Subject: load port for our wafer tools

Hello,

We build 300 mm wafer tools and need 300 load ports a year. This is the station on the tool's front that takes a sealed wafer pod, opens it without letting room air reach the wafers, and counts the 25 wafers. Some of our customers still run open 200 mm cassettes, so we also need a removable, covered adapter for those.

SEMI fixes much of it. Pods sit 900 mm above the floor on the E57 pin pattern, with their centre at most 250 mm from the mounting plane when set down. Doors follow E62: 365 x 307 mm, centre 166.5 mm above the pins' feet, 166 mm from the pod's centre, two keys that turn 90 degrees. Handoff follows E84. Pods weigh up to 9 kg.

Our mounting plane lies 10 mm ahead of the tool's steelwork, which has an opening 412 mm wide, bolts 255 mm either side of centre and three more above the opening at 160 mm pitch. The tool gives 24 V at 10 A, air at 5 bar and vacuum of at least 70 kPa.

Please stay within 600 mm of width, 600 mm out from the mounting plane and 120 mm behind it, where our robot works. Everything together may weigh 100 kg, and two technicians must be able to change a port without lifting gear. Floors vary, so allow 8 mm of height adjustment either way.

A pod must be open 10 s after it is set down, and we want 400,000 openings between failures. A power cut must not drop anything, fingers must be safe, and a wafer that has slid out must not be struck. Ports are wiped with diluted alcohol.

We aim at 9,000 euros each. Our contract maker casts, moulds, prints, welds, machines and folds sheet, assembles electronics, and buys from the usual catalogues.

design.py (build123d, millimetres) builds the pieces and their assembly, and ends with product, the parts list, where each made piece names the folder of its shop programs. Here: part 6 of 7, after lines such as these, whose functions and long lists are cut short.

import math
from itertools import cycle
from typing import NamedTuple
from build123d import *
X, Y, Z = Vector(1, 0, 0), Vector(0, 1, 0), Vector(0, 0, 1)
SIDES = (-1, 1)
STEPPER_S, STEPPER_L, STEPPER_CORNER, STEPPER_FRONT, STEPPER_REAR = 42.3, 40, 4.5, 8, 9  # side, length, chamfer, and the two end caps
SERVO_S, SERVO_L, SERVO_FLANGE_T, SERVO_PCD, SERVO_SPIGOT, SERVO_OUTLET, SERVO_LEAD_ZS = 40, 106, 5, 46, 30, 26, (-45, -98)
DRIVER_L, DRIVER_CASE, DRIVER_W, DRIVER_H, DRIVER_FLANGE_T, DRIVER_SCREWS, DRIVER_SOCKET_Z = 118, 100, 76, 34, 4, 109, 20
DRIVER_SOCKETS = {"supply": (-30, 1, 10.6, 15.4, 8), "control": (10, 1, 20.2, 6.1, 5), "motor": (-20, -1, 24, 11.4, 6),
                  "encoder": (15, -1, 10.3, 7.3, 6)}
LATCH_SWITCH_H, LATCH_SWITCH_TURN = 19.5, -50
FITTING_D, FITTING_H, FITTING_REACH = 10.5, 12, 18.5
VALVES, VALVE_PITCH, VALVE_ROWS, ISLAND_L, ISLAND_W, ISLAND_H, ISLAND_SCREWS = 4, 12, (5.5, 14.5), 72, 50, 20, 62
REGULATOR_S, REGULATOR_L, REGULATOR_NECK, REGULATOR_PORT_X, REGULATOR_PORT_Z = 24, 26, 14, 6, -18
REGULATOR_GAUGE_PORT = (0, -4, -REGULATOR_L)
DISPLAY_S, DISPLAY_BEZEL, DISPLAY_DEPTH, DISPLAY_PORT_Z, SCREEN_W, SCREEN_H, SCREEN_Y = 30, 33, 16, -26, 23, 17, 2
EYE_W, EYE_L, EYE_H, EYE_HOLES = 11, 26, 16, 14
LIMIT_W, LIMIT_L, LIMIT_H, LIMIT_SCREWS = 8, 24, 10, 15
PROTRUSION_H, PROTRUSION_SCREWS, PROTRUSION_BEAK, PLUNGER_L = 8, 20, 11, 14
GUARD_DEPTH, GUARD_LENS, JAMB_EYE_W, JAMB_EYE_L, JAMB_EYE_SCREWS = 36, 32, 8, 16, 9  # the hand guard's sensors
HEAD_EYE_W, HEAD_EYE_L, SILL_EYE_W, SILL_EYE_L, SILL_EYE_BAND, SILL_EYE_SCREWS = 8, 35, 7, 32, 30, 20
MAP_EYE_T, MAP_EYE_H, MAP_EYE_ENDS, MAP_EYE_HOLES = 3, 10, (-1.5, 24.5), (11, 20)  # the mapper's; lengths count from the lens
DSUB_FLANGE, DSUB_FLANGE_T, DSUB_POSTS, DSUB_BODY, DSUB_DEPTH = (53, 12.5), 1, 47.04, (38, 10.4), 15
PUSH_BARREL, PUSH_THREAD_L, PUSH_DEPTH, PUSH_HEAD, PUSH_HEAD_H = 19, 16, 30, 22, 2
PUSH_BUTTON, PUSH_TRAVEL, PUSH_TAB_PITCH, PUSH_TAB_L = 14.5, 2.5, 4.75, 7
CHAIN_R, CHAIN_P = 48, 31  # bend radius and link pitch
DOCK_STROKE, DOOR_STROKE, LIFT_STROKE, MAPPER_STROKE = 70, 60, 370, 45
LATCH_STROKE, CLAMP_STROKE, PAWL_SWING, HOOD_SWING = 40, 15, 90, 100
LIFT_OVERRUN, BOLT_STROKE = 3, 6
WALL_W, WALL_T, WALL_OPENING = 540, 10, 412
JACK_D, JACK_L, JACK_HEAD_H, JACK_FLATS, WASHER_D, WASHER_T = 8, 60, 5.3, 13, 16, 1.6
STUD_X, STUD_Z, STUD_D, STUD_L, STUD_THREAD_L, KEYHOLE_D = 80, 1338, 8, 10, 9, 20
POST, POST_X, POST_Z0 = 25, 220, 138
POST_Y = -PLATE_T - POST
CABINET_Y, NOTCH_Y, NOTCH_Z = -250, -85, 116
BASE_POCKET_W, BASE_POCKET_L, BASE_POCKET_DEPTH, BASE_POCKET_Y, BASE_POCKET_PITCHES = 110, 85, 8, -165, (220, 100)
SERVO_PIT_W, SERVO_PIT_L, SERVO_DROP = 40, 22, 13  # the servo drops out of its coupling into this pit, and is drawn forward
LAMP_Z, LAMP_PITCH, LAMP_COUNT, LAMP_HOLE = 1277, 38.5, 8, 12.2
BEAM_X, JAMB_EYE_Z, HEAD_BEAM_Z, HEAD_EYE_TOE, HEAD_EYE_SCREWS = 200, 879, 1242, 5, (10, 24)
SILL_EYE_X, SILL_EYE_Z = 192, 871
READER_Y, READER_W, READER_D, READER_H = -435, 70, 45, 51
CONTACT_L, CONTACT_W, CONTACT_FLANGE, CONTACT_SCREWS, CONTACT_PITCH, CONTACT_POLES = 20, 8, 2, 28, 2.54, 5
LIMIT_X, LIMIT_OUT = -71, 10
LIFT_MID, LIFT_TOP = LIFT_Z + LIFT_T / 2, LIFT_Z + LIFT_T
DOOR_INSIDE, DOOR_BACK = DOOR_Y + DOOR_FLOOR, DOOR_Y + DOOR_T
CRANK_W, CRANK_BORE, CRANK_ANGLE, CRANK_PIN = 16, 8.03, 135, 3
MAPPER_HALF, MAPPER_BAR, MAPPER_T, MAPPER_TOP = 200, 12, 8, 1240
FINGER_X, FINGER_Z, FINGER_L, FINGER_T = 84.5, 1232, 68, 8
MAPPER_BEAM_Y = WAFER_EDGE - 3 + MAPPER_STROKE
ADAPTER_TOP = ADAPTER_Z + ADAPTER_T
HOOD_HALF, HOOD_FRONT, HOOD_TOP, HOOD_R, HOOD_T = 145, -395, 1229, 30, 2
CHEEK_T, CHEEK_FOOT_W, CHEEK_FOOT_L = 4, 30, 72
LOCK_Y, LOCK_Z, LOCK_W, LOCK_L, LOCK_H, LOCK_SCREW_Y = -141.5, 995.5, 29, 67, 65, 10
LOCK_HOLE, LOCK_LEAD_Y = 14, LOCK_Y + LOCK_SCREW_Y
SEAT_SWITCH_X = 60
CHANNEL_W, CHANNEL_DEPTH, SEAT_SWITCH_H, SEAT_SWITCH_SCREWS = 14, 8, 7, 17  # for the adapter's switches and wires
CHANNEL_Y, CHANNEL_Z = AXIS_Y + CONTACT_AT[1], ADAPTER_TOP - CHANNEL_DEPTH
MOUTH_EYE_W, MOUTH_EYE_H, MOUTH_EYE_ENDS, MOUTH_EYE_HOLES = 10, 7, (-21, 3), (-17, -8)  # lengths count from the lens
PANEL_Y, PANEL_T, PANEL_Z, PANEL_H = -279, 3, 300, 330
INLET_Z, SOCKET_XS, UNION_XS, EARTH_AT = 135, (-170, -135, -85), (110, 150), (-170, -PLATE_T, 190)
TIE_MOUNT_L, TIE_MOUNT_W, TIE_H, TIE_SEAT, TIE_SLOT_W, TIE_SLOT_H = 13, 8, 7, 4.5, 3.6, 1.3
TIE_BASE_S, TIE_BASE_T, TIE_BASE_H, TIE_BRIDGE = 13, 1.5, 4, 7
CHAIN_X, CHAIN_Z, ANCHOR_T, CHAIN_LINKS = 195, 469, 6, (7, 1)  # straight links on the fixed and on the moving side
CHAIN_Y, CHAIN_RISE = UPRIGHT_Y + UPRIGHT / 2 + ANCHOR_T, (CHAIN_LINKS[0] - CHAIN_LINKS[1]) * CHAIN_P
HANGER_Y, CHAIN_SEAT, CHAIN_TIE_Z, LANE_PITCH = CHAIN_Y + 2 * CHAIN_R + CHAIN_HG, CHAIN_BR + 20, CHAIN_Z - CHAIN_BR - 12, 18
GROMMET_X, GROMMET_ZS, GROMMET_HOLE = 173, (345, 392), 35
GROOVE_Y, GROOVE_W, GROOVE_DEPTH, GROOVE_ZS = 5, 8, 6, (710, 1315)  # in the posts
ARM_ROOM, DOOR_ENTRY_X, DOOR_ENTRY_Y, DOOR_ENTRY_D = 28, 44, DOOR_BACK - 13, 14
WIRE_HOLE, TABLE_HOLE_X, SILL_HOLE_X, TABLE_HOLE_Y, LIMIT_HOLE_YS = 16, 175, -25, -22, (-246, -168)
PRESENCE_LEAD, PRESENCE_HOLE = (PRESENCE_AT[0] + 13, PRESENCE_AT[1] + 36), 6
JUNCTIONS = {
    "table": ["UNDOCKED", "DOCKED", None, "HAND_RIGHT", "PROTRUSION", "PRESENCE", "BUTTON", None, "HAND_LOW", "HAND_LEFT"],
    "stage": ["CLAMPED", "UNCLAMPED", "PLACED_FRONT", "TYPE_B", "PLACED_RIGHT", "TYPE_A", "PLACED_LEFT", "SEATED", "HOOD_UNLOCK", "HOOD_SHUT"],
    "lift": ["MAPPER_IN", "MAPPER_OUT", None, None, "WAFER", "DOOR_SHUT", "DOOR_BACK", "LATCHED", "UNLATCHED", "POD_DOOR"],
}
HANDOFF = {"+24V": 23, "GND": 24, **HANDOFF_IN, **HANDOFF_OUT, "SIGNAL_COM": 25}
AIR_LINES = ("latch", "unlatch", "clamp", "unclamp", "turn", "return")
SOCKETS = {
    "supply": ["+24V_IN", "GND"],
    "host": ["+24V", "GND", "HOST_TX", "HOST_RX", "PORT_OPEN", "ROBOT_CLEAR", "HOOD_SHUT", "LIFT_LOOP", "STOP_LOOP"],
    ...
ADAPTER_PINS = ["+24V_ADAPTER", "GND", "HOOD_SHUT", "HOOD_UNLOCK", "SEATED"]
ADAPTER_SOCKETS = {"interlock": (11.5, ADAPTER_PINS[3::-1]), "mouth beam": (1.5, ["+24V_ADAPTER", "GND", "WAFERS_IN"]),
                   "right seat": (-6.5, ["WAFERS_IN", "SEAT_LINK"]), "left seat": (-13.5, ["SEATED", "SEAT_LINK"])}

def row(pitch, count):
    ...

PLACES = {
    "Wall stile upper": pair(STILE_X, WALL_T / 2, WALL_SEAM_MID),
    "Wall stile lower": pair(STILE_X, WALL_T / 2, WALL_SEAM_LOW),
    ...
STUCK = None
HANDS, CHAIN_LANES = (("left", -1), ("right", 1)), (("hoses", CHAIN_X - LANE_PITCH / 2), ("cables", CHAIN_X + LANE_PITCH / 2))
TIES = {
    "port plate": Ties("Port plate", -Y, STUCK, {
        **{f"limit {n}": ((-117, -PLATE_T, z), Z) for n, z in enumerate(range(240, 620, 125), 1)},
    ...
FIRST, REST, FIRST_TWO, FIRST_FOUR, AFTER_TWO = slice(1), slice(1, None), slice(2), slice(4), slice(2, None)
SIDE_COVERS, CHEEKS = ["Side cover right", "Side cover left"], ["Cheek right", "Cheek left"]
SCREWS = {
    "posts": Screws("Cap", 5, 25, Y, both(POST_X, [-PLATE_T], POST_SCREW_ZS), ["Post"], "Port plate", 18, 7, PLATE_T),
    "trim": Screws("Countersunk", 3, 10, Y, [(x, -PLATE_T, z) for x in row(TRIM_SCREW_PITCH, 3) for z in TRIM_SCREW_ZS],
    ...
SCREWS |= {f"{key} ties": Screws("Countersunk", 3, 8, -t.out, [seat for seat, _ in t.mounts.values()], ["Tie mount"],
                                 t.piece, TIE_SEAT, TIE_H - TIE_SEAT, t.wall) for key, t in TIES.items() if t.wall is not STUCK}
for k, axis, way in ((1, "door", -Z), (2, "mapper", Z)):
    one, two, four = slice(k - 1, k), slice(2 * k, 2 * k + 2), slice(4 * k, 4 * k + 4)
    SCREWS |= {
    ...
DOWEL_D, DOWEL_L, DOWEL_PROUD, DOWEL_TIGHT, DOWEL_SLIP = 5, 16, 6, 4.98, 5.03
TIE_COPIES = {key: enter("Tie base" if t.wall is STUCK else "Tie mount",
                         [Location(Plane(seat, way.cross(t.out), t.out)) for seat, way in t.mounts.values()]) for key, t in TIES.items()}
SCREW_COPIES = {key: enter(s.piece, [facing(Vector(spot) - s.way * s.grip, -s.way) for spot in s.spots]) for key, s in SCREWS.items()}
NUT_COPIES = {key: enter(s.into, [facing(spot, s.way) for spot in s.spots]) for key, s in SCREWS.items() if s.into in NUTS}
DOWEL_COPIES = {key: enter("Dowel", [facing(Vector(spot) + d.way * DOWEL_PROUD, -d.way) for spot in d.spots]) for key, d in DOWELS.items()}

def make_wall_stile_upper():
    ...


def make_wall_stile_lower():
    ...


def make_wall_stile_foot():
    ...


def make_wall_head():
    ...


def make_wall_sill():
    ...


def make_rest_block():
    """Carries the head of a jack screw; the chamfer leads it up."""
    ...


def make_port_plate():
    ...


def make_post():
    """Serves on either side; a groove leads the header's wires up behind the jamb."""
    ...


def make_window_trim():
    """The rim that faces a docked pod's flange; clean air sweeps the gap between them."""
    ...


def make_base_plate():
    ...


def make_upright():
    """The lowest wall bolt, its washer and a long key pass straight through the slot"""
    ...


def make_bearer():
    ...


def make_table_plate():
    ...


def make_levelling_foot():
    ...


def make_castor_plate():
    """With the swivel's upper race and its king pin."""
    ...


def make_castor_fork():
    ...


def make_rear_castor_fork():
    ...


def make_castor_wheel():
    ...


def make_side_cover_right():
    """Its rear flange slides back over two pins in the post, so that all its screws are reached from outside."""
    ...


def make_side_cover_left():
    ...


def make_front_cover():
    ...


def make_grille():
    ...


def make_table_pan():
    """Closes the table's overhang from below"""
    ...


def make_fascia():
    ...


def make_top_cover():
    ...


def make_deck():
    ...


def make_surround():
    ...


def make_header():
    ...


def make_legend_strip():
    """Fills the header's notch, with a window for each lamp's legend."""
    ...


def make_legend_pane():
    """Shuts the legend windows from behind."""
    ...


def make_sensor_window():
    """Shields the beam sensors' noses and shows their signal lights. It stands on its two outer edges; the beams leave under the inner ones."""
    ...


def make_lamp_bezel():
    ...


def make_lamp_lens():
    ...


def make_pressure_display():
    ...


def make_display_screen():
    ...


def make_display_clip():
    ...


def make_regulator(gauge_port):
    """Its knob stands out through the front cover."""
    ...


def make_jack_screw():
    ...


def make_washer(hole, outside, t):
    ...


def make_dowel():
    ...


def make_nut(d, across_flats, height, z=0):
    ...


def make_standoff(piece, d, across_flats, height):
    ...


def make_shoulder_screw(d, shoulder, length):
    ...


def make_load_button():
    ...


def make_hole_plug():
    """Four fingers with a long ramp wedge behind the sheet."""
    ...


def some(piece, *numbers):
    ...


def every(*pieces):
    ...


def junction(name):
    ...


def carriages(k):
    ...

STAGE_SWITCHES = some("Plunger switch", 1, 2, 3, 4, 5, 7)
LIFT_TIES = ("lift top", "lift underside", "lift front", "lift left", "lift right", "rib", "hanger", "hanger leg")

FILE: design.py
STOPS = [{"joint": name, "at": at, "between": [moving, fixed]} for name, at, moving, fixed in (
    ("dock", 0, "Stage runner-1", "End stop-1"), ("dock", DOCK_STROKE, "Stage runner-1", "End stop-2"),
    ("door", -DOOR_STROKE, "Slide plate-1", "End stop-3"), ("door", 0, "Slide plate-1", "End stop-4"),
    ("mapper", -MAPPER_STROKE, "Slide plate-2", "End stop-5"), ("mapper", 0, "Slide plate-2", "End stop-6"),
    ("lift", -LIFT_STROKE - LIFT_OVERRUN, "Lift base-1", "Lift buffer-1"), ("lift", LIFT_OVERRUN, "Lift base-1", "Lift buffer-2"),
    ("hood bolt", 0, "Interlock bolt-1", "Hood interlock-1"), ("hood bolt", BOLT_STROKE, "Interlock bolt-1", "Hood interlock-1"),
    ("latch", 0, "Latch rod-1", "Latch cylinder-1"), ("latch", LATCH_STROKE, "Latch rod-1", "Latch cylinder-1"),
    ("clamp", 0, "Clamp rod-1", "Clamp cylinder-1"), ("clamp", CLAMP_STROKE, "Clamp rod-1", "Clamp cylinder-1"),
    ("hood", 0, "Hood shell-1", "Adapter base-1"), ("hood", HOOD_SWING, "Hinge moving leaf-1", "Hinge bar-1"))]


# ---------------------------------------------------------------- Order of assembly

def put(copies, way=None, travel=40):
    return [{"put": copies, **({"from": list(way), "travel": travel} if way else {})}]


def screw(*keys):
    """Drives sets of screws home, and runs on their loose nuts."""
    steps = []
    for key in keys:
        s = SCREWS[key]
        steps += put(SCREW_COPIES[key], -s.way, s.length + s.sunk + 1)
        if s.into.startswith("Nut M"):
            steps += put(NUT_COPIES[key], s.way, 8)
    return steps


def screw_from_side(key, detour=()):
    """Brings each screw in through the cabinet's open side."""
    s = SCREWS[key]
    return [{"put": [copy], "path": [list(-s.way * (s.length + s.sunk + 1)), *detour, [math.copysign(80, Vector(spot).X), 0, 0]]}
            for copy, spot in zip(SCREW_COPIES[key], s.spots)]


def aside(name, steps, way, travel):
    """Builds a group on the bench and brings it in."""
    return [{"group": name, "steps": steps}, *put([f"@{name}"], way, travel)]


def tie_steps(*keys):
    return [step for key in keys
            for step in put(TIE_COPIES[key], TIES[key].out, 10) + ([] if TIES[key].wall is STUCK else screw(f"{key} ties"))]


def junction_steps(name, out):
    board, *standoffs = junction(name)[:3]
    return [*put(standoffs, out, 15), *put([board], out, 15), *screw(f"{name} board")]


def guide_steps(k, axis, up):
    rails = some("Slide rail", 2 * k + 1, 2 * k + 2)
    return [*put(rails, up, 20), *screw(f"{axis} rails"), *put(carriages(k), -Y, 180)]


def motor_steps(k, axis):
    motor = [*put([f"Motor mount-{k + 1}"]), *put([f"{piece}-{k + 1}" for piece in ("Stepper motor", "Stepper stator", "Lead screw")], -Y, 155),
             *screw(f"{axis} motor")]
    return [*aside(f"{axis} motor", motor, -Y, 135), *screw(f"{axis} mount")]


def end_steps(k, axis, up):
    ends = (2 * k + 1, 2 * k + 2)
    return [*put(some("Limit sensor", *ends), up, 20), *screw(f"{axis} limits"), *put(some("End stop", *ends), up, 25), *screw(f"{axis} stops")]


def slide_steps(k, axis, up):
    return [*put([f"Slide plate-{k}"], up), *screw(f"{axis} slide"),
            *put([f"Nut block-{k}"], up), *screw(f"{axis} block"), *put([f"Lead nut-{k + 1}"], -Y, 15), *screw(f"{axis} nut"), *motor_steps(k, axis),
            *put(some("Slide arm", 2 * k - 1, 2 * k), up), *screw(f"{axis} arms")]


LIFT_STEPS = [
    *put(["Lift base-1"]), *put(every("Ball screw", "Ball nut"), -Z, 130), *screw("ball nut"), *put(["Grease nipple-1"], -Y, 10),
    *put(every("Lift bracket"), -Z), *screw("lift base"),
    *put(["Chain hanger-1"], X), *screw("hanger"), *tie_steps(*LIFT_TIES), *junction_steps("lift", -X),
    *[step for steps in (guide_steps, end_steps, slide_steps) for step in steps(1, "door", Z) + steps(2, "mapper", -Z)],
    *tie_steps("door arms", "mapper arm"),
    *put(every("Fixed support", "Fixed support inner"), -Z, 60), *put(every("Free support", "Free support bearing"), Z),
    *put(["Screw circlip-1"], Z, 15),
    *put(["Coupling-1"], -Z, 20),
]
DOOR_STEPS = [
    *put(["Door body-1"]), *put(every("Cable bush"), -Z, 12), *tie_steps("door floor", "door boss"),
    *[step for n in (1, 2, 3, 4) for step in put([f"Key bearing outer-{n}", f"Key bearing inner-{n}"], Y)],
    *put(every("Latch key"), -Y), *put(every("Key crank"), Y),
    *[step for n, s in enumerate(SIDES, 1)
      for step in put([f"Crank pin-{n}"], (Z - X).normalized() * s, CRANK_W + 2) + put([f"Key clip-{n}"], (X + Z).normalized(), 12)],
    *put(every("Vacuum cup"), -Y), *put(every("Registration pin"), -Y), *put(["Elbow-1", "Branch tee-1"], Y), *put(["Plunger switch-6"], -Y),
    *aside("key drive", [*put(every("Latch cylinder", "Latch rod")), *put(["Rod nut-1"], X), *put(["Push rod-1"], X), *put(every("Latch elbow"), -Z),
                         *put(every("Latch switch"), -Plane(PLACES["Latch switch"][0]).x_dir)], Y, 50),
    *put(["Pivot pin-1"], Y), *put(["Tie rod-1"], Y), *put(every("Link pin"), Y),
    *put(["Door face-1"], -Y), *screw("door face"), *put(["Door seal-1"], -Y),
    *put(DOWEL_COPIES["door"], Y), *put(["Door extension-1"], Y), *screw("door extension"), *tie_steps("extension"),
]
MAPPER_STEPS = [*put(["Mapper frame-1"]), *put(every("Mapper finger"), -Y), *screw("fingers"),
                *put(["Mapper sensor-1"], -X, 15), *put(["Mapper sensor-2"], X, 15), *screw("left mapper sensor", "right mapper sensor")]
CLAMP_STEPS = [
    *put(["Clamp carrier-1"]), *put(every("Rotary actuator", "Rotary table"), Z), *screw("rotary"), *put(["Pawl spindle-1"], Z), *screw("spindle"),
    *aside("clamp cylinder", [*put(every("Clamp cylinder", "Clamp rod")), *put(every("Clamp switch"), Z, 50), *put(every("Switch set screw"), -X, 6)],
           Z, 90),
    *screw("carrier"), *put(some("Elbow", 2, 3, 4, 5), Y, 10),
]
STAGE_STEPS = [
    *put(["Dock plate-1"]), *put(every("Kinematic pin"), Z), *put(STAGE_SWITCHES, Z),
    *put(["Adapter sensor-1"], Z), *put(["Spring contacts-1"], -Z), *screw("contacts"), *tie_steps("dock plate"), *junction_steps("stage", -Z),
    *aside("hold-down", CLAMP_STEPS, -Z, 20), *screw("clamp"), *put(["Clamp pawl-1"], Z), *screw("pawl"),
    *put(["Dock link-1"], -Z), *screw("dock link"), *tie_steps("link left", "link right"),
    *put(every("Stage front block", "Stage rear block"), -Z), *screw("front block", "rear block"),
    *put(["Stage skirt-1"], Z, 70), *screw("skirt front", "skirt left", "skirt right"),
]
HOOD_STEPS = [
    *put(["Hood shell-1"]), *put(["Hood doubler-1"], -Z),
    *put(every("Hood pad"), Z), *screw("hood pads"), *put(every("Hinge washer"), -Z, 10),
    *put(["Hood handle-1"], -Y), *screw("hood handle"), *put(["Interlock target-1"], X), *screw("target"),
    *[step for n in (1, 2) for step in put([f"Hinge fixed leaf-{n}", f"Hinge moving leaf-{n}"], Z)], *screw("hinges moving"),
]
ADAPTER_STEPS = [
    *put(["Adapter base-1"]), *put(every("Seat switch"), Z), *screw("seat switches"), *put(["Contact board-1"], -Z), *screw("contact board"),
    *put(["Slide-out sensor-1"], Z), *screw("slide-out sensor"),
    *put(every(*CHEEKS), Z), *screw("cheek feet"), *put(["Cheek bush-1"], -X, 10),
    *put(["Hinge bar-1"], Z), *screw("hinge bar left", "hinge bar right"), *put(["Reflector-3"], -Z, 10), *put(every("Adapter flange"), Y),
    *screw("flange feet", "flange left", "flange right"),
    *put(every("Hood interlock", "Interlock bolt"), X), *screw("interlock"), *screw("interlock lug"),
    *put(["Carry handle-1"], X), *put(["Carry handle-2"], -X), *screw("carry handles"),
    *put(["Cassette plate-1"], Z), *put(every("Cassette guide"), Z), *screw("guides"),
]
SURROUND_STEPS = [
    *put(["Surround-1"]), *put(NUT_COPIES["windows inner"], Y), *put(["Legend strip-1"], Y),
    *[step for n in range(1, LAMP_COUNT + 1) for step in put([f"Lamp bezel-{n}", f"Lamp lens-{n}"], -Y)],
    *put(every("Lamp nut"), Y), *put(["Legend pane-1"], Y),
]
DECK_STEPS = [
    *put(["Deck-1"]), *put(["Deck bush-1"], Z, 10), *put(every("Carrier reader", "Reader bezel"), Z), *screw("reader"),
    *put(every("Load button", "Load button cap"), Z, 45), *put(["Load button nut-1"], -Z),
]
FRONT_STEPS = [*put(["Front cover-1"]), *put(NUT_COPIES["grille"], Y), *put(["Grille-1"], -Y), *screw("grille")]
GAUGE_STEPS = [
    *put(["Gauge panel-1"]), *tie_steps("gauge leads", "gauge panel"),
    *[step for n in (1, 2) for step in put([f"Pressure display-{n}", f"Display screen-{n}"], -Y)], *put(every("Display clip"), Y),
    *put(every("Air regulator", "Vacuum regulator"), Y), *put(every("Regulator nut"), -Y),
]

ORDER = [
    # Frame
    *put(["Port plate-1"]), *put(every("Post"), -Y), *screw("posts"), *put(DOWEL_COPIES["side covers"], -Y),
    *put(["Window trim-1"], -Y), *screw("trim"), *put(["Handoff socket-1"], Y), *put(every("Jack post"), Y),
    *put(every("Power socket", "Signal socket", "Bulkhead union", "Protrusion sensor"), Y), *screw("protrusion", "earth"), *tie_steps("port plate"),
    # Lift
    *put(every("Lift rail"), -Y), *screw("lift rails"), *put(every("Lift carriage"), Z, 150),
    *put(some("Limit sensor", 7, 8), -Y, 20), *put(every("Lift stop"), -Y), *screw("lift limits", "lift stops"),
    *put(some("Lift buffer", 1, 3), Z, 15), *put(some("Lift buffer", 2, 4), -Z, 15),
    *aside("lift", LIFT_STEPS, -Y, 140), *screw("lift brackets", "fixed support", "free support"),
    # Base and table
    *aside("base", put(["Base plate-1"]) + tie_steps("floor"), -Z, 40), *screw("base"),
    {"group": "servo", "steps": [*put(["Servo bracket-1"]), *put(every("Servo motor", "Servo shaft"), -Z), *screw("servo")]},
    {"put": ["@servo"], "path": [[0, 0, -SERVO_DROP], [0, -SERVO_PIT_L, 0], [0, 0, BASE_POCKET_DEPTH], [0, -60, 0]]}, *screw("servo bracket"),
    *[step for castor in (("Castor plate", "Castor fork", "Castor wheel"), ("Rear castor fork", "Rear castor wheel")) for n in (1, 2)
      for step in put([f"{piece}-{n}" for piece in castor], -Z, 20)],
    {"put": SCREW_COPIES["castors"], "path": [[0, 0, -18], [0, -60, 0]]}, *screw("rear castors", "castor heels"),
    *[step for n in (1, 2) for step in aside(f"foot {n}", put([f"Levelling foot-{n}"]) + put([f"Foot nut-{n}"], Z), -Z, 35)],
    *put(every("Fan frame", "Fan rotor"), Z), *screw("fan"),
    *[step for n, pin in enumerate(DOWEL_COPIES["bearers"], 1)
      for step in aside(f"bearer {n}", put([f"Bearer-{n}"]) + put([pin], Y), -Y, 40)], *screw("bearers"),
    *put(every("Upright"), Z), *screw("upright feet"),
    *aside("table", put(["Table plate-1"]) + put(DOWEL_COPIES["table"], Y) + junction_steps("table", -Z) + tie_steps("table"), -Y, 500),
    *screw("table", "upright heads", "table edge"),
    *tie_steps("upright left", "upright right", "bearer left", "bearer right", "deck"),
    # Door and mapper
    *aside("port door", DOOR_STEPS, Y, 70), *screw("door on arms"), *aside("mapper", MAPPER_STEPS, Y, 120), *screw("mapper on arms"),
    # Stage
    *put(["Top cover-1"], Z), *screw("top cover"), *put(["Hole plug-1"], Z), *guide_steps(0, "dock", Z), *end_steps(0, "dock", Z),
    *aside("deck", DECK_STEPS, Z, 45), *screw("deck sides"),
    *aside("presence sensor", put(["Presence bracket-1"]) + put(["Beam sensor-1"], Y) + screw("presence sensor"), Z, 20), *screw("presence bracket"),
    *put(every("Stage runner"), Z), *screw("runners"), *aside("stage", STAGE_STEPS, Z, 120), *screw("dock plate"),
    *put(["Lead nut-1"], -Y, 15), *screw("dock nut"), *motor_steps(0, "dock"), *tie_steps("nose"),
    # Controls
    *aside("electrics plate", put(["Electrics plate-1"]) + put(every("Grommet"), -Y, 10) + tie_steps("electrics front", "electrics back"), -Y, 60),
    *aside("gauges", GAUGE_STEPS, -Y, 40),
    *[step for panel in ("electrics", "gauges") for side, _ in HANDS for step in screw_from_side(f"{panel} {side}", [[0, 30, 0]])],
    *aside("chain", put(["Chain anchor-1"]) + tie_steps("anchor") + put(every("Drag chain", "Chain end bracket"), X, 70)
           + screw_from_side("chain", [[0, 20, 0]]), X, 70),
    *screw_from_side("anchor"), *screw_from_side("chain end", [[0, -20, 0]]),
    *put(every("Board standoff", "Lamp standoff", "Header standoff"), -Y), *put(every("Controller board", "Lamp board"), -Y),
    *screw("controller", "lamp board"),
    *put(every("Servo driver", "Valve island"), -Y), *screw("servo driver", "valve island"),
    *put(every("Head beam sensor", "Head beam light", "Sill beam sensor", "Sill beam light", "Jamb beam sensor"), -Y),
    *put(some("Reflector", 1, 2), -Z, 10), *screw("head beam sensor", "head beam light", "sill beam sensor", "sill beam light", "jamb beam sensor"),
    *put(["Door rear panel-1"], Y), *screw("door panel"), *put(["Hole plug-2"], Y),
    *[step for n in (1, 2) for step in aside(f"jack {n}", put([f"Jack screw-{n}"]) + put([f"Jack nut-{n}"], Z), -Z, 25)],
    # Covers that stay on
    *aside("pan", put(["Table pan-1"]) + put(NUT_COPIES["fascia"], Z), -Y, 260), *screw("pan"),
    *[{"put": [f"Side cover {side}-1"], "path": [[0, -DOWEL_PROUD - 1, 0], [s * 60, 0, 0]]} for side, s in HANDS], *screw("nose tabs"),
    *put(["Fascia-1"], -Y), *screw("fascia", "deck front"),
    # Wall frame; all six bolts go straight in from the front
    *put(every("Wall stile lower"), Y), *put(every("Wall stile upper"), Y), *put(every("Wall washer"), -Y, -CABINET_Y),
    *put(SCREW_COPIES["wall low"], -Y, WALL_T - CABINET_Y), *screw("wall high"), *put(["Wall head-1"], Y), *put(every("Wall stud"), -Y),
    *aside("wall foot", [*put(["Wall sill-1"]), *put(every("Wall stile foot"), Y), *screw("sill"),
                         *put(every("Rest block"), -Y), *screw("rests")], Y, 60),
    # Covers that come off for the wall bolts
    *aside("surround", SURROUND_STEPS, -Y, 45), *screw("surround"), *put(every("Sensor window"), -Y, 10), *screw("windows outer", "windows inner"),
    *put(["Header-1"], -Y), *screw("header"),
    {"group": "front cover", "steps": FRONT_STEPS}, {"put": ["@front cover"], "path": [[0, -26, 0], [0, 0, -10], [0, -240, 0]]},
    *screw("front cover"),
    # Adapter
    *aside("adapter", ADAPTER_STEPS, Z, 30), *aside("cassette", put(["Cassette-1"]) + put(every("Wafer"), Y, 210), Z, 20),
    {"group": "hood", "steps": HOOD_STEPS},
    {"put": ["@hood"], "path": [[0, -20, 0], [0, 0, 320]], "aside": {"Interlock bolt-1": [BOLT_STROKE, 0, 0]}}, *screw("hinges fixed"),
]


# ---------------------------------------------------------------- Wiring and hoses

def end(copy, by, at, out, across=None, **more):
    """Where a wire or a hose ends on a copy, given in the copy's own frame."""
    piece, number = copy.rsplit("-", 1)
    place = PLACES[piece][int(number) - 1]
    way = lambda local: list((place * Pos(local)).position - place.position)
    return {"on": copy, "by": by, "at": list((place * Pos(at)).position), "out": way(out), **({"row": way(across)} if across else {}), **more}


def tie(copy, at, along):
    return {"tie": copy, "at": list(at), "along": list(along)}


def tape(copy, at, along):
    return {"by": "tape", "on": copy, "at": list(at), "along": list(along)}


CORE_COLOURS = ["brown", "blue", "black", "white", "green", "yellow", "grey", "pink", "red", "violet", "orange", "turquoise",
                "white-green", "white-yellow", "white-grey"]
SIGNAL_AMPS, SENSOR_AMPS, LOCK_AMPS, BRAKE_AMPS, PHASE_AMPS, SERVO_AMPS, INLET_AMPS = 0.005, 0.02, 0.16, 0.3, 1.2, 5, 8


def cores(nets, amps, pins=None):
    """Net, pin at either end, colour and current. The supply carries amps; None is a free pin."""
    return [[net, str(n), str(pins[n - 1] if pins else n), CORE_COLOURS[n - 1],
             amps if net[0] == "+" or net == "GND" or "GND" not in nets else SIGNAL_AMPS]
            for n, net in enumerate(nets, 1) if net]


def cable(kind, d, start, stop, nets, amps, pins=None):
    return {"kind": f"{len(list(filter(None, nets)))}x{kind}", "d": d, "from": start, "to": stop, "cores": cores(nets, amps, pins)}


def wires(size, start, stop, nets, amps, pins=None):
    return [[net, f"{start}.{a}", f"{stop}.{b}", f"{size} {colour}", load] for net, a, b, colour, load in cores(nets, amps, pins)]


def hose(d, start, stop):
    return {"kind": {4: "PU hose 4x2.5", 6: "PU hose 6x4"}[d], "d": d, "from": start, "to": stop}


# Sensors with a three-core lead, by their signal
SENSORS = {
    **{net: end(f"Limit sensor-{n}", "lead", (0, s * LIMIT_L / 2, LIMIT_H / 2), Y * s) for n, (net, s) in enumerate((
        ("UNDOCKED", 1), ("DOCKED", -1), ("DOOR_SHUT", -1), ("DOOR_BACK", -1), ("MAPPER_IN", -1),
        ("MAPPER_OUT", -1), ("LIFT_LOW", -1), ("LIFT_HIGH", -1)), 1)},
    "PRESENCE": end("Beam sensor-1", "lead", (0, -9, EYE_H), Z),
    **{f"HAND_{side.upper()}": end(f"Jamb beam sensor-{n}", "lead", (0, -JAMB_EYE_L / 2, 14), -Y) for n, (side, _) in enumerate(HANDS, 1)},
    "HAND_LOW": end("Sill beam sensor-1", "lead", (SILL_EYE_W / 2, 4, 10), X),
    "HAND_TOP": end("Head beam sensor-1", "lead", (0, HEAD_EYE_L - HEAD_EYE_TOE, 5), Y),
    "PROTRUSION": end("Protrusion sensor-1", "lead", (0, 0, 0), -Z),
    "WAFER": end("Mapper sensor-1", "lead", (MAP_EYE_ENDS[1], 0, MAP_EYE_T / 2), X),
    **{net: end(f"Clamp switch-{n}", "lead", (2.5, -1.55, 7.5), -Y) for n, net in enumerate(("CLAMPED", "UNCLAMPED"), 1)},
    **{net: end(f"Latch switch-{n}", "lead", (2 - LATCH_SWITCH_H, 0, -10), -Z) for n, net in enumerate(("LATCHED", "UNLATCHED"), 1)},
    **{net: end(f"Pressure display-{n}", "lead", (-10 * s, 11, -DISPLAY_DEPTH), -Z)
       for n, (net, s) in enumerate(zip(("VACUUM_GOOD", "AIR_GOOD"), SIDES), 1)},
}
EMITTERS = {"protrusion light": end("Protrusion sensor-2", "lead", (0, 0, 0), -Z),
            "head light": end("Head beam light-1", "lead", (0, HEAD_EYE_L - HEAD_EYE_TOE, 5), Y),
            "sill light": end("Sill beam light-1", "lead", (-SILL_EYE_W / 2, 4, 10), -X),
            "mapper light": end("Mapper sensor-2", "lead", (MAP_EYE_ENDS[1], 0, MAP_EYE_T / 2), X)}
# Contacts that put 24 V on their signal
CONTACTS = {
    **{net: end(f"Plunger switch-{n}", "solder", (0, 0, -PLUNGER_L), -Z, X, pitch=3) for n, net in enumerate((
        "PLACED_LEFT", "PLACED_RIGHT", "PLACED_FRONT", "TYPE_A", "TYPE_B", "POD_DOOR"), 1)},
    "BUTTON": end("Load button-1", "solder", (0, 0, -PUSH_DEPTH - PUSH_TAB_L), -Z, X, pitch=2 * PUSH_TAB_PITCH),
}
INPUT = {net: f"{net}>IN{n}" for nets in JUNCTIONS.values() for n, net in enumerate(nets, 1) if net}
ISLAND_PORTS = [("air in", "vacuum in"), ("cups port", "grip port"), ("unlatch port", "latch port"),
                ("unclamp port", "clamp port"), ("return port", "turn port")]

ENDS = {
    **SENSORS, **EMITTERS, **CONTACTS,
    **{f"{nets[2] if len(nets) == 3 else name} plug": {"board": "Controller board-1", "ref": f"J{n}"}
       for n, (name, nets) in enumerate(SOCKETS.items(), 1)},
    **{f"{net} plug": {"board": f"Junction board-{k}", "ref": f"J{n}"}
       for k, (name, nets) in enumerate(JUNCTIONS.items(), 1) for n, net in enumerate([*nets, f"{name} board"], 1) if net},
    "sill light plug": {"board": "Junction board-1", "ref": "J3"},
    "mapper light plug": {"board": "Junction board-3", "ref": "J4"},
    **{f"{name} plug": {"board": "Lamp board-1", "ref": f"J{n}"}
       for n, name in enumerate(("lamp board", "HAND_TOP", "head light", "protrusion light"), 1)},
    "power socket": end("Power socket-1", "lead", (0, 0, -15), -Z, X, pitch=3),
    "host socket": end("Signal socket-1", "lead", (0, 0, -15), -Z),
    "handoff socket": end("Handoff socket-1", "lead", (0, 0, -DSUB_DEPTH), -Z),
    "earth": {"on": "Port plate-1", "by": "ring M4", "at": list(EARTH_AT), "out": list(-Z), "row": list(-Y)},
    **{f"{axis} motor": end(f"Stepper motor-{n}", "JST PH 6", (0, -STEPPER_S / 2, STEPPER_REAR * 0.6 - STEPPER_L), -Y, X)
       for n, axis in enumerate(("dock", "door", "mapper"), 1)},
    **{f"driver {name}": end("Servo driver-1", by, (x, side * DRIVER_W / 2, DRIVER_SOCKET_Z), Y * side, X)
       for (name, (x, side, *_)), by in zip(DRIVER_SOCKETS.items(), ("pluggable 5.08 2", "JST XH 7", "pluggable 3.81 6", "Micro-Fit 2x3"))},
    **{name: end("Servo motor-1", "lead", (0, -SERVO_OUTLET, z), -Y) for name, z in zip(("servo windings", "servo encoder"), SERVO_LEAD_ZS)},
    "fan": end("Fan frame-1", "lead", (-26, -40, 4), -Y, X, pitch=1.2),
    "valves": end("Valve island-1", "lead", (-30, 12, 10), -X),
    "reader": end("Carrier reader-1", "M8 4", (0, READER_D / 2, 0), -Z),
    "spring contacts": end("Spring contacts-1", "solder", (0, 0, -CONTACT_FLANGE - 3), -Z, X, pitch=CONTACT_PITCH),
    "adapter sensor": end("Adapter sensor-1", "lead", (0, 0, -20), -Z, Y, pitch=1.2),
    "bridge switch": end("Plunger switch-7", "solder", (0, 0, -PLUNGER_L), -Z, X, pitch=3),
    **{f"{side} seat": end(f"Seat switch-{n}", "lead", (0, (SEAT_SWITCH_SCREWS + 9) / 2, 3), Y, X, pitch=4) for n, (side, _) in enumerate(HANDS, 1)},
    "mouth beam": end("Slide-out sensor-1", "lead", (0, MOUTH_EYE_ENDS[0], 3), -Y, X, pitch=2),
    **{f"{name} plug": {"board": "Contact board-1", "ref": f"J{n}"} for n, name in enumerate(ADAPTER_SOCKETS, 1)},
    "interlock": end("Hood interlock-1", "JST PH 4", (0, LOCK_SCREW_Y, 0), -X, Y),
    **{name: end(f"Bulkhead union-{n}", "fitting", (0, 0, -20), -Z) for n, name in enumerate(("vacuum union", "air union"), 1)},
    **{f"{what} regulator {way}": end(f"{what.capitalize()} regulator-1", "fitting", (s * REGULATOR_PORT_X, -REGULATOR_S / 2, REGULATOR_PORT_Z), -Y)
       for what in ("air", "vacuum") for way, s in (("in", 1), ("out", -1))},
    "air gauge port": end("Air regulator-1", "fitting", REGULATOR_GAUGE_PORT, -Z),
    **{name: end(f"Pressure display-{n}", "fitting", (0, 0, DISPLAY_PORT_Z), -Z) for n, name in enumerate(("vacuum display", "air display"), 1)},
    **{name: end("Valve island-1", "fitting", (x, ISLAND_W / 2, z), Y) for x, names in zip(row(VALVE_PITCH, VALVES + 2), ISLAND_PORTS)
       for name, z in zip(names, VALVE_ROWS)},
    **{name: end(elbow, "fitting", (FITTING_REACH, 0, FITTING_H), X)
       for name, elbow in zip(("upper cup", *[f"{way} elbow" for way in AIR_LINES]), ("Elbow-1", *every("Latch elbow"), *every("Elbow")[REST]))},
    **{name: end("Branch tee-1", "fitting", (s * FITTING_REACH, 0, FITTING_H), X * s) for name, s in zip(("tee out", "tee in"), SIDES)},
}
for plug in ENDS.values():
    if "board" in plug or plug["by"].startswith("JST"):
        plug["keyed"] = "by a marker sleeve with the socket's number, and by its lead's length"
for name in ("PRESENCE", "lamp board"):  # these leads pass the deck and the post first
    ENDS[f"{name} plug"]["fitted_in_place"] = True

WIRES = [
    *wires("AWG16", "supply plug", "power socket", SOCKETS["supply"], INLET_AMPS, (1, 3)), ["PE", "power socket.4", "earth.1", "AWG16 green-yellow"],
    *wires("AWG16", "servo supply plug", "driver supply", SOCKETS["servo supply"], SERVO_AMPS),
    *wires("AWG26", "servo control plug", "driver control", SOCKETS["servo control"], 0.1), *wires("AWG26", "fan", "fan plug", SOCKETS["fan"], 0.1),
    *[wire for net in CONTACTS if net in JUNCTIONS["stage"] and net not in ADAPTER_PINS
      for wire in wires("AWG26 flex", net, f"{net} plug", ["+24V", INPUT[net]], SIGNAL_AMPS, (1, 3))],
    *[wire for name, (_, nets) in ADAPTER_SOCKETS.items()
      for wire in wires("AWG26 flex", name, f"{name} plug", nets, {"interlock": LOCK_AMPS, "mouth beam": SENSOR_AMPS}.get(name, SIGNAL_AMPS))],
    *wires("AWG26", "adapter sensor", "HOOD_SHUT plug", ["+24V", "GND"], LOCK_AMPS),
    ["+24V_ADAPTER", "adapter sensor.3", "spring contacts.1", "AWG26 black", LOCK_AMPS],
    ["NO_ADAPTER", "adapter sensor.4", "bridge switch.1", "AWG26 white", 0.04],
    ["HOOD_SHUT", "bridge switch.2", "spring contacts.3", "AWG26 yellow", 0.04],
    ["GND", "spring contacts.2", "SEATED plug.2", "AWG26 blue", LOCK_AMPS],
    *[[INPUT[net], f"spring contacts.{pin}", f"{net} plug.3", f"AWG26 {CORE_COLOURS[pin + 3]}", 0.04] for pin, net in enumerate(ADAPTER_PINS[2:], 3)],
]
CABLES = [
    *[cable("0.08 robot cable", 2.6, net, f"{net} plug", ["+24V", "GND", INPUT.get(net, net)], SENSOR_AMPS) for net in SENSORS],
    *[cable("0.08 robot cable", 2.6, name, f"{name} plug", ["+24V", "GND"], SENSOR_AMPS) for name in EMITTERS],
    *[cable("0.14 robot cable", d, f"{name} plug", f"{name} board plug", [INPUT.get(net, net) for net in SOCKETS[name]], 0.15)
      for name, d in zip(JUNCTIONS, (5.4, 5.8, 5.4))],
    *[cable("0.22 robot cable", 4.7, f"{axis} motor plug", f"{axis} motor", SOCKETS[f"{axis} motor"], PHASE_AMPS, (3, 1, 4, 6))
      for axis in ("dock", "door", "mapper")],
    cable("0.14 cable", 4.9, "lamps plug", "lamp board plug", SOCKETS["lamps"], 0.1),
    cable("0.14 cable", 3.9, "reader plug", "reader", SOCKETS["reader"], 0.1, (1, 3, 2, 4)),
    cable("0.14 cable", 4.9, "valves", "valves plug", SOCKETS["valves"], 0.05),
    cable("0.14 cable", 5.2, "host socket", "host plug", SOCKETS["host"], 0.1),
    cable("0.14 cable", 6.3, "handoff plug", "handoff socket", SOCKETS["handoff"], 0.1, list(HANDOFF.values())),
    *[cable("0.08 robot cable", 3, net, f"{net} plug", ["+24V", INPUT[net]], SIGNAL_AMPS, (1, 3))
      for net in CONTACTS if net not in JUNCTIONS["stage"]],
    {"kind": "6x0.75 screened cable", "d": 8.1, "from": "driver motor", "to": "servo windings",
     "cores": [*cores(["LIFT_U", "LIFT_V", "LIFT_W"], SERVO_AMPS), ["PE", "4", "4", "green-yellow"],
               ["BRAKE_PLUS", "5", "5", "red", BRAKE_AMPS], ["BRAKE_MINUS", "6", "6", "white", BRAKE_AMPS]]},
    cable("0.14 screened twisted-pair cable", 5, "driver encoder", "servo encoder",
          ["+5V_ENCODER", "GND", "ENCODER_CLOCK", "ENCODER_NOT_CLOCK", "ENCODER_DATA", "ENCODER_NOT_DATA"], 0.1),
    *[hose(6, *ends) for what in ("air", "vacuum") for ends in ((f"{what} union", f"{what} regulator in"), (f"{what} regulator out", f"{what} in"))],
    *[hose(4, f"{way} port", f"{way} elbow") for way in AIR_LINES],
    hose(4, "cups port", "tee in"), hose(4, "tee out", "upper cup"), hose(4, "grip port", "vacuum display"), hose(4, "air gauge port", "air display"),
]

# Thickness of the bundle on each tie mount; 3 on the others
BUNDLES = {name: d for d, names in {
    4.5: ["dock limits", "grip gauge", "nose left", "deck rear", "gauges", "clamp leads", "stage left side", "mapper loop", "mapper arm 1", "mapper arm 2",
          "door side 1", "door side 2", "door top", "limit foot", "sill right", "sill middle", "sill left"],
    5: [*[f"lamps {n}" for n in range(1, 6)], "header", "table cable", "deck front", "floor encoder",
        "left door loop", "left arm 1", "left arm 2", "left extension 1", "left extension 2", "door leads"],
    6: ["left dock loop", "left link", "lift front right", "lift front left", "lift left"],
    7: ["deck middle", "under board", "over board"],
    8.5: ["right door loop", "right arm 1", "right arm 2", "right extension 1", "right extension 2", "door hoses", "to chain",
          "fixed hoses", "fixed cables", "moving hoses", "moving cables", "hanger"],
    10: ["vacuum hoses", "beside board", "lift right", "floor air", "air 1", "air 2", "air 3", "left web",
         "right riser 1", "right riser 2", "right web", "right dock loop", "right link"],
    11: ["floor servo"],
    12.5: ["floor rear", "floor front", "board foot", "board head", "left riser 1", "left riser 2"],
    15: ["gauge hoses"]}.items() for name in names}
GROOVE_AT, MAPPER_FACE = (POST / 2 - POST_X - GROOVE_DEPTH / 2, POST_Y + POST / 2 + GROOVE_Y), DOOR_BACK - 2.2
HOLDS = {
    **{name: tie(copy, Vector(seat) + t.out * ((TIE_BASE_H if t.wall is STUCK else TIE_H) + BUNDLES.get(name, 3) / 2), way.normalized())
       for key, t in TIES.items() for copy, (name, (seat, way)) in zip(TIE_COPIES[key], t.mounts.items())},
    **{f"post {n}": tape("Post-1", (*GROOVE_AT, z), Z) for n, z in enumerate((745, *range(910, 1250, 110)), 1)},
    **{f"channel {n}": tape("Adapter base-1", (x, CHANNEL_Y, CHANNEL_Z + 2), X) for n, x in enumerate((-30, 45, 115), 1)},
    "cheek": tape("Cheek right-1", (HOOD_HALF - CHEEK_T - 1.5, LOCK_LEAD_Y, ADAPTER_TOP + 30), Z),
    **{f"frame foot {n}": tie("Mapper frame-1", (x, MAPPER_FACE, z), (2 * Z - X).normalized())
       for n, (x, z) in enumerate(((-95, 675), (-148, 778)), 1)},
    **{f"frame {n}": tie("Mapper frame-1", (MAPPER_BAR / 2 - MAPPER_HALF, MAPPER_FACE, z), Z) for n, z in enumerate(range(890, 1200, 150), 1)},
    **{f"frame top {n}": tie("Mapper frame-1", (x, MAPPER_FACE, MAPPER_TOP - 2), X) for n, x in enumerate((-140, 0, 130), 1)},
    **{f"{side} finger": tie(f"Mapper finger-{n}", (s * (FINGER_X + FINGER_T / 2 + 1.5), MAPPER_BEAM_Y + 46, FINGER_Z), Y)
       for n, (side, s) in enumerate(HANDS, 1)},
}

def harness(name, after, *runs):
    """Takes the ends and holds that its runs name, and all that is wired between them. A number in a run is a free length."""
    names = dict.fromkeys(item for run in runs for item in (run["via"] if isinstance(run, dict) else run) if isinstance(item, str))
    return {"name": name, "after": after, "runs": list(runs), "ends": {n: ENDS[n] for n in names if n in ENDS},
            "holds": {n: HOLDS[n] for n in names if n in HOLDS},
            "wires": [wire for wire in WIRES if wire[1].split(".")[0] in names], "cables": [line for line in CABLES if line["from"] in names]}


def sleeved(*via):
    return {"via": list(via), "cover": "sleeve"}


def in_chain(lane):
    length = 2 * (CHAIN_Z - CHAIN_TIE_Z) + sum(CHAIN_LINKS) * CHAIN_P + math.pi * CHAIN_R
    bend = (dict(CHAIN_LANES)[lane], (CHAIN_Y + HANGER_Y) / 2, CHAIN_Z + CHAIN_LINKS[0] * CHAIN_P + CHAIN_R)
    return {"via": [f"fixed {lane}", round(length), bend, f"moving {lane}"], "chain": True}


UNCOVERED = SCREW_COPIES["jamb beam sensor"][-1]  # the last step before the covers
HARNESSES = [
    harness("Inlet", UNCOVERED,
            ["power socket", 115, "floor rear", 110, "floor front", 114, (-166, -275, 112), "board foot",
             65, "under board", 125, (-40, -296, 200), "supply plug"],
            ["power socket", 80, (-170, -38, 148), "earth"], ["host socket", 125, "floor rear"], ["handoff socket", 160, "floor rear"],
            ["board foot", 90, "handoff plug"], ["board foot", 81, "lamps plug"], ["board foot", 110, "host plug"],
            ["under board", 65, "LIFT_HIGH plug"], ["under board", 85, "LIFT_LOW plug"],
            ["LIFT_LOW", 36, "limit foot"],
            ["LIFT_HIGH", 49, "limit 4", 125, "limit 3", 125, "limit 2", 125, "limit 1", 82, "limit foot", 150, "floor rear"],
            ["floor rear", 150, "lamps 1", 120, "lamps 2", 120, "lamps 3", 120, "lamps 4", 120, "lamps 5",
             90, "post 1", 165, "post 2", 110, "post 3", 110, "post 4", 110, "post 5", 125, (-208, -16, 1295), "header", 75, "lamp board plug"]),
    harness("Upper left beam lead", UNCOVERED, ["HAND_TOP", 90, "HAND_TOP plug"]),
    harness("Upper right beam lead", UNCOVERED, ["head light", 90, "head light plug"]),
    harness("Upper protrusion lead", UNCOVERED, ["protrusion light", 68, (24, -24, 1316), "protrusion light plug"]),
    harness("Table", UNCOVERED,
            ["dock motor plug", 90, "over board", 90, "board head", 125, "left riser 1", 130, "left riser 2",
             100, "left web", 115, "table cable", 60, "table board plug"],
            ["reader plug", 52, "over board"], ["table plug", 74, "board head"], ["stage plug", 61, "board head"],
            ["VACUUM_GOOD plug", 95, "board head"], ["AIR_GOOD plug", 105, "board head"],
            ["left riser 1", 170, "gauges", 95, "over gauge", 70, "between gauges", 62, "AIR_GOOD"], ["gauges", 120, (-80, -290, 685), "VACUUM_GOOD"],
            ["left web", 76, "left dock loop", 285, (-108, -385, 812), "left link", 133, (-36, -243, 839), "stage board plug"],
            ["left riser 2", 125, "deck middle", 80, "deck front", 145, (-160, -445, 800), "nose left",
             110, "nose middle", 110, "nose right", 90, (150, -460, 795), "BUTTON"],
            ["deck middle", 205, (-110, -360, 775), "dock motor"], ["nose left", 145, (-25, -422, 795), "reader"],
            ["deck middle", 130, "deck rear", 120, "BUTTON plug"]),
    harness("Presence lead", UNCOVERED,
            ["PRESENCE", 160, (-164, -441, 868), (*PRESENCE_LEAD, 856), (*PRESENCE_LEAD, 846), (*PRESENCE_LEAD, 825), "deck front",
             80, "deck middle", 130, "deck rear", 115, "PRESENCE plug"]),
    harness("Dock limits", UNCOVERED,
            ["UNDOCKED", 150, (LIMIT_X, LIMIT_HOLE_YS[0], 842), (LIMIT_X, -240, 828), (-66, -210, 822), "dock limits", 60, "UNDOCKED plug"],
            ["DOCKED", 75, (LIMIT_X, LIMIT_HOLE_YS[1], 840), "dock limits", 70, "DOCKED plug"]),
    harness("Lower protrusion lead", UNCOVERED,
            ["PROTRUSION", 144, (0, -22, 866), (SILL_HOLE_X, TABLE_HOLE_Y, 842), (-27, -28, 824), "sill end", 43, "PROTRUSION plug"]),
    harness("Lower right beam lead", UNCOVERED,
            ["HAND_RIGHT", 135, (SILL_EYE_X - 2, TABLE_HOLE_Y, 852), (TABLE_HOLE_X + 2, TABLE_HOLE_Y - 2, 840), (TABLE_HOLE_X - 8, -30, 816),
             "sill right", 90, "sill middle", 85, "sill left", 65, "HAND_RIGHT plug"]),
    harness("Sill light lead", UNCOVERED,
            ["sill light", 120, (TABLE_HOLE_X - 2, TABLE_HOLE_Y + 2, 840), (TABLE_HOLE_X - 12, -26, 820),
             "sill right", 90, "sill middle", 85, "sill left", 65, "sill light plug"]),
    harness("Lower left beam lead", UNCOVERED,
            ["HAND_LEFT", 135, (2 - SILL_EYE_X, TABLE_HOLE_Y, 852), (-TABLE_HOLE_X - 2, TABLE_HOLE_Y - 2, 840), (-170, -55, 820), "HAND_LEFT plug"]),
    harness("Sill beam lead", UNCOVERED, ["HAND_LOW", 150, (2 - TABLE_HOLE_X, TABLE_HOLE_Y + 2, 840), (-176, -60, 812), "HAND_LOW plug"]),
    harness("Stage", SCREW_COPIES["stage board"][-1],
            ["PLACED_FRONT", 70, "stage right front", 120, "stage right rear", 90, "PLACED_FRONT plug"],
            ["TYPE_B", 40, "stage right front"], ["stage right rear", 95, "TYPE_B plug"]),
    harness("Clamp switch leads", SCREW_COPIES["clamp"][-1],
            ["CLAMPED", 50, "clamp leads", 48, "CLAMPED plug"], ["UNCLAMPED", 46, "clamp leads", 58, "UNCLAMPED plug"]),
    harness("Type switch lead", SCREW_COPIES["stage board"][-1], ["TYPE_A", 41, "stage left front", 105, "stage left rear", 37, "TYPE_A plug"]),
    harness("Right switch lead", SCREW_COPIES["stage board"][-1], ["PLACED_RIGHT", 45, "stage right side", 110, "PLACED_RIGHT plug"]),
    harness("Stage contacts", SCREW_COPIES["stage board"][-1],
            ["PLACED_LEFT", 45, "stage left side", 45, "PLACED_LEFT plug"],
            ["spring contacts", 65, (-106, -154, 872), "stage left side", 45, "SEATED plug"],
            ["stage left side", 55, "HOOD_UNLOCK plug"], ["stage left side", 60, "HOOD_SHUT plug"],
            ["adapter sensor", 85, (-98, -150, 868), "stage left side"], ["bridge switch", 85, (-119, -196, 874), "stage left side"]),
    harness("Adapter", SCREW_COPIES["carry handles"][-1],
            sleeved("interlock", 58, "cheek", 55, "channel 3"), ["channel 3", 70, "channel 2", 75, "channel 1", 55, "interlock plug"],
            ["right seat", 70, (SEAT_SWITCH_X, CHANNEL_Y - 9, CHANNEL_Z + 3), "channel 2"], ["channel 1", 50, "right seat plug"],
            ["mouth beam", 40, "channel 1", 50, "mouth beam plug"]),
    harness("Left seat lead", SCREW_COPIES["carry handles"][-1],
            ["left seat", 60, (-SEAT_SWITCH_X, CHANNEL_Y - 16, CHANNEL_Z + 3), "left seat plug"]),
    harness("Lift", UNCOVERED,
            ["lift plug", 82, "beside board", 195, (GROMMET_X, PANEL_Y, GROMMET_ZS[0]), (195, -222, 375), "fixed cables"],
            ["door motor plug", 85, "beside board"], ["mapper motor plug", 75, "beside board"], in_chain("cables"),
            ["moving cables", 225, (175, -125, 580), (128, -145, 640), "lift right", 108, (108, -238, LIFT_MID), "lift front right",
             100, "lift front left", 108, (-108, -238, LIFT_MID), "lift left", 110, (-172, -140, LIFT_MID), "lift board plug"],
            ["lift right", 140, "door motor"], ["lift right", 145, "mapper motor"]),
    harness("Slide limits", SCREW_COPIES["mapper stops"][-1],
            ["DOOR_BACK", 53, "door limit 1", 99, "door limit 2", 115, (-90, -245, 712), "lift left"],
            ["DOOR_SHUT", 95, (-95, -232, 710), "lift left"],
            ["MAPPER_OUT", 43, "mapper limit 1", 98, "mapper limit 2", 120, (-90, -240, 682), "lift left"],
            ["MAPPER_IN", 105, (-95, -232, 685), "lift left"],
            ["lift left", 140, (-176, -125, 722), "DOOR_SHUT plug"], ["lift left", 150, (-176, -120, 726), "DOOR_BACK plug"],
            ["lift left", 140, (-176, -125, 673), "MAPPER_IN plug"], ["lift left", 150, (-176, -120, 669), "MAPPER_OUT plug"]),
    harness("Door leads", UNCOVERED,
            ["LATCHED plug", 90, (-160, -85, 738), "left door loop"], ["UNLATCHED plug", 95, (-160, -80, 738), "left door loop"],
            ["POD_DOOR plug", 100, (-160, -75, 735), "left door loop"],
            {"via": ["left door loop", 245, (-105, -210, 745), "left arm 1"], "cover": "spiral"},
            ["left arm 1", 85, "left arm 2", 130, (-58, 45, 772), "left extension 1", 75, "left extension 2",
             86, (-DOOR_ENTRY_X, DOOR_ENTRY_Y, 916), "door leads", 62, (-57, 83, 995), "LATCHED"],
            ["door leads", 82, (-32, 84, 988), "UNLATCHED"],
            ["door leads", 80, "door side 1", 100, "door side 2", 115, "door top", 60, (5, 78, 1188), "POD_DOOR"],
            ["tee out", 85, (-110, 74, 958), "door side 1"], ["door top", 80, "upper cup"]),
    harness("Door hoses", UNCOVERED,
            ["cups port", 117, "to chain", 165, (GROMMET_X, PANEL_Y, GROMMET_ZS[1]), (184, -228, 392), "fixed hoses"],
            ["unlatch port", 102, "to chain"], ["latch port", 102, "to chain"],
            in_chain("hoses"), ["moving hoses", 130, (185, -86, 585), "hanger", 120, (172, -72, 712), "right door loop"],
            ["right door loop", 245, (105, -210, 745), "right arm 1", 85, "right arm 2", 130, (58, 45, 774), "right extension 1",
             75, "right extension 2", 88, (DOOR_ENTRY_X, DOOR_ENTRY_Y, 916), "door hoses", 80, (84, 70, 976), "latch elbow"],
            ["door hoses", 145, (68, 62, 974), (25, 61, 984), "unlatch elbow"],
            ["door hoses", 175, (70, 78, 974), (25, 82, 983), (-25, 80, 983), "tee in"]),
    harness("Mapper", UNCOVERED,
            ["WAFER plug", 65, "mapper loop"], ["mapper light plug", 56, "mapper loop"],
            {"via": ["mapper loop", 230, (-112, -185, 630), "mapper arm 1"], "cover": "spiral"},
            ["mapper arm 1", 97, "mapper arm 2", 148, (-66, 55, 626), "frame foot 1", 116, "frame foot 2",
             130, "frame 1", 150, "frame 2", 150, "frame 3", 85, "frame top 1", 72, "left finger", 21.6, "WAFER"],
            ["frame top 1", 140, "frame top 2", 130, "frame top 3", 97, (150, 72, 1238), (105, 70, 1233), "right finger", 21.6, "mapper light"]),
    harness("Clamp hoses", UNCOVERED,
            ["clamp port", 150, (140, -280, 505), "right riser 1", 130, "right riser 2", 100, "right web",
             78, "right dock loop", 285, (108, -385, 808), "right link", 160, (31, -205, 797), "clamp elbow"],
            ["unclamp port", 150, (140, -272, 505), "right riser 1"], ["turn port", 148, (148, -280, 505), "right riser 1"],
            ["return port", 143, (148, -272, 505), "right riser 1"],
            ["right link", 130, "unclamp elbow"], ["right link", 128, (18, -217, 786), "turn elbow"],
            ["right link", 143, (24, -210, 774), "return elbow"]),
    harness("Supply hoses", UNCOVERED,
            ["air union", 155, "floor air", 135, "air 1", 140, "air 2", 140, "air 3", 150, "gauge hoses", 115, "air regulator in"],
            ["vacuum union", 165, "floor air"],
            ["air in", 98, "gauge hoses", 113, "air regulator out"], ["vacuum in", 95, "gauge hoses", 98, "vacuum hoses", 87, "vacuum regulator out"],
            ["vacuum hoses", 78, "vacuum regulator in"],
            ["grip port", 100, "gauge hoses", 130, "grip gauge", 105, (-35, -284, 680), "vacuum display"]),
    harness("Air gauge hose", "Regulator nut-2", ["air gauge port", 54, "air display"]),
    harness("Servo cables", UNCOVERED, ["servo windings", 180, "floor servo", 170, "driver motor"],
            ["servo encoder", 73, "floor encoder", 79, "floor servo", 180, "driver encoder"]),
    harness("Servo supply", UNCOVERED, {"via": ["servo supply plug", 48, "driver supply"], "cover": "twisted"}),
    harness("Servo control", UNCOVERED, {"via": ["servo control plug", 110, "driver control"], "cover": "twisted"}),
    harness("Valve lead", UNCOVERED, ["valves", 150, "valves plug"]),
    harness("Fan lead", UNCOVERED, sleeved("fan", 115, "fan lead", 85, "fan plug")),
]


def copies(piece, shape):
    return [place * shape for place in PLACES[piece]]


if __name__ == "__main__":
    assembly = Compound(children=[
        *copies("Wall stile upper", make_wall_stile_upper()),  # Wall stile upper
        *copies("Wall stile lower", make_wall_stile_lower()),  # Wall stile lower
        *copies("Wall stile foot", make_wall_stile_foot()),  # Wall stile foot
        *copies("Wall head", make_wall_head()),  # Wall head
        *copies("Wall stud", make_shoulder_screw(STUD_D, STUD_L, STUD_THREAD_L)),  # Wall stud
        *copies("Wall sill", make_wall_sill()),  # Wall sill
        *copies("Rest block", make_rest_block()),  # Rest block
        *copies("Port plate", make_port_plate()),  # Port plate
        *copies("Post", make_post()),  # Post
        *copies("Jack screw", make_jack_screw()),  # Jack screw
        *copies("Jack nut", make_nut(JACK_D, JACK_FLATS, 4)),  # Jack nut
        *copies("Wall washer", make_washer(8.4, WASHER_D, WASHER_T)),  # Wall washer
        *copies("Dowel", make_dowel()),  # Dowel
        *copies("Window trim", make_window_trim()),  # Window trim
        *copies("Base plate", make_base_plate()),  # Base plate
        *copies("Upright", make_upright()),  # Upright
        *copies("Bearer", make_bearer()),  # Bearer
        *copies("Table plate", make_table_plate()),  # Table plate
        *copies("Levelling foot", make_levelling_foot()),  # Levelling foot
        *copies("Foot nut", make_nut(12, 18, 6)),  # Foot nut
        *copies("Castor plate", make_castor_plate()),  # Castor plate
        *copies("Castor fork", make_castor_fork()),  # Castor fork
        *copies("Castor wheel", make_castor_wheel()),  # Castor wheel
        *copies("Rear castor fork", make_rear_castor_fork()),  # Rear castor fork
        *copies("Rear castor wheel", make_castor_wheel()),  # Rear castor wheel
        *copies("Side cover right", make_side_cover_right()),  # Side cover right
        *copies("Side cover left", make_side_cover_left()),  # Side cover left
        *copies("Front cover", make_front_cover()),  # Front cover
        *copies("Grille", make_grille()),  # Grille
        *copies("Table pan", make_table_pan()),  # Table pan
        *copies("Fascia", make_fascia()),  # Fascia
        *copies("Top cover", make_top_cover()),  # Top cover
        *copies("Deck", make_deck()),  # Deck
        *copies("Surround", make_surround()),  # Surround
        *copies("Header", make_header()),  # Header
        *copies("Legend strip", make_legend_strip()),  # Legend strip
        *copies("Legend pane", make_legend_pane()),  # Legend pane
        *copies("Sensor window", make_sensor_window()),  # Sensor window
        *copies("Header standoff", make_standoff("Header standoff", 4, 7, POST)),  # Header standoff
        *copies("Hole plug", make_hole_plug()),  # Hole plug
        *copies("Lamp bezel", make_lamp_bezel()),  # Lamp bezel
        *copies("Lamp lens", make_lamp_lens()),  # Lamp lens
        *copies("Lamp nut", make_nut(12, 15, 2.5)),  # Lamp nut
        *copies("Pressure display", make_pressure_display()),  # Pressure display
        *copies("Display screen", make_display_screen()),  # Display screen
        *copies("Display clip", make_display_clip()),  # Display clip
        *copies("Air regulator", make_regulator(True)),  # Air regulator
        *copies("Vacuum regulator", make_regulator(False)),  # Vacuum regulator
        *copies("Regulator nut", make_nut(14, 19, 4)),  # Regulator nut
        *copies("Load button", make_load_button()),  # Load button
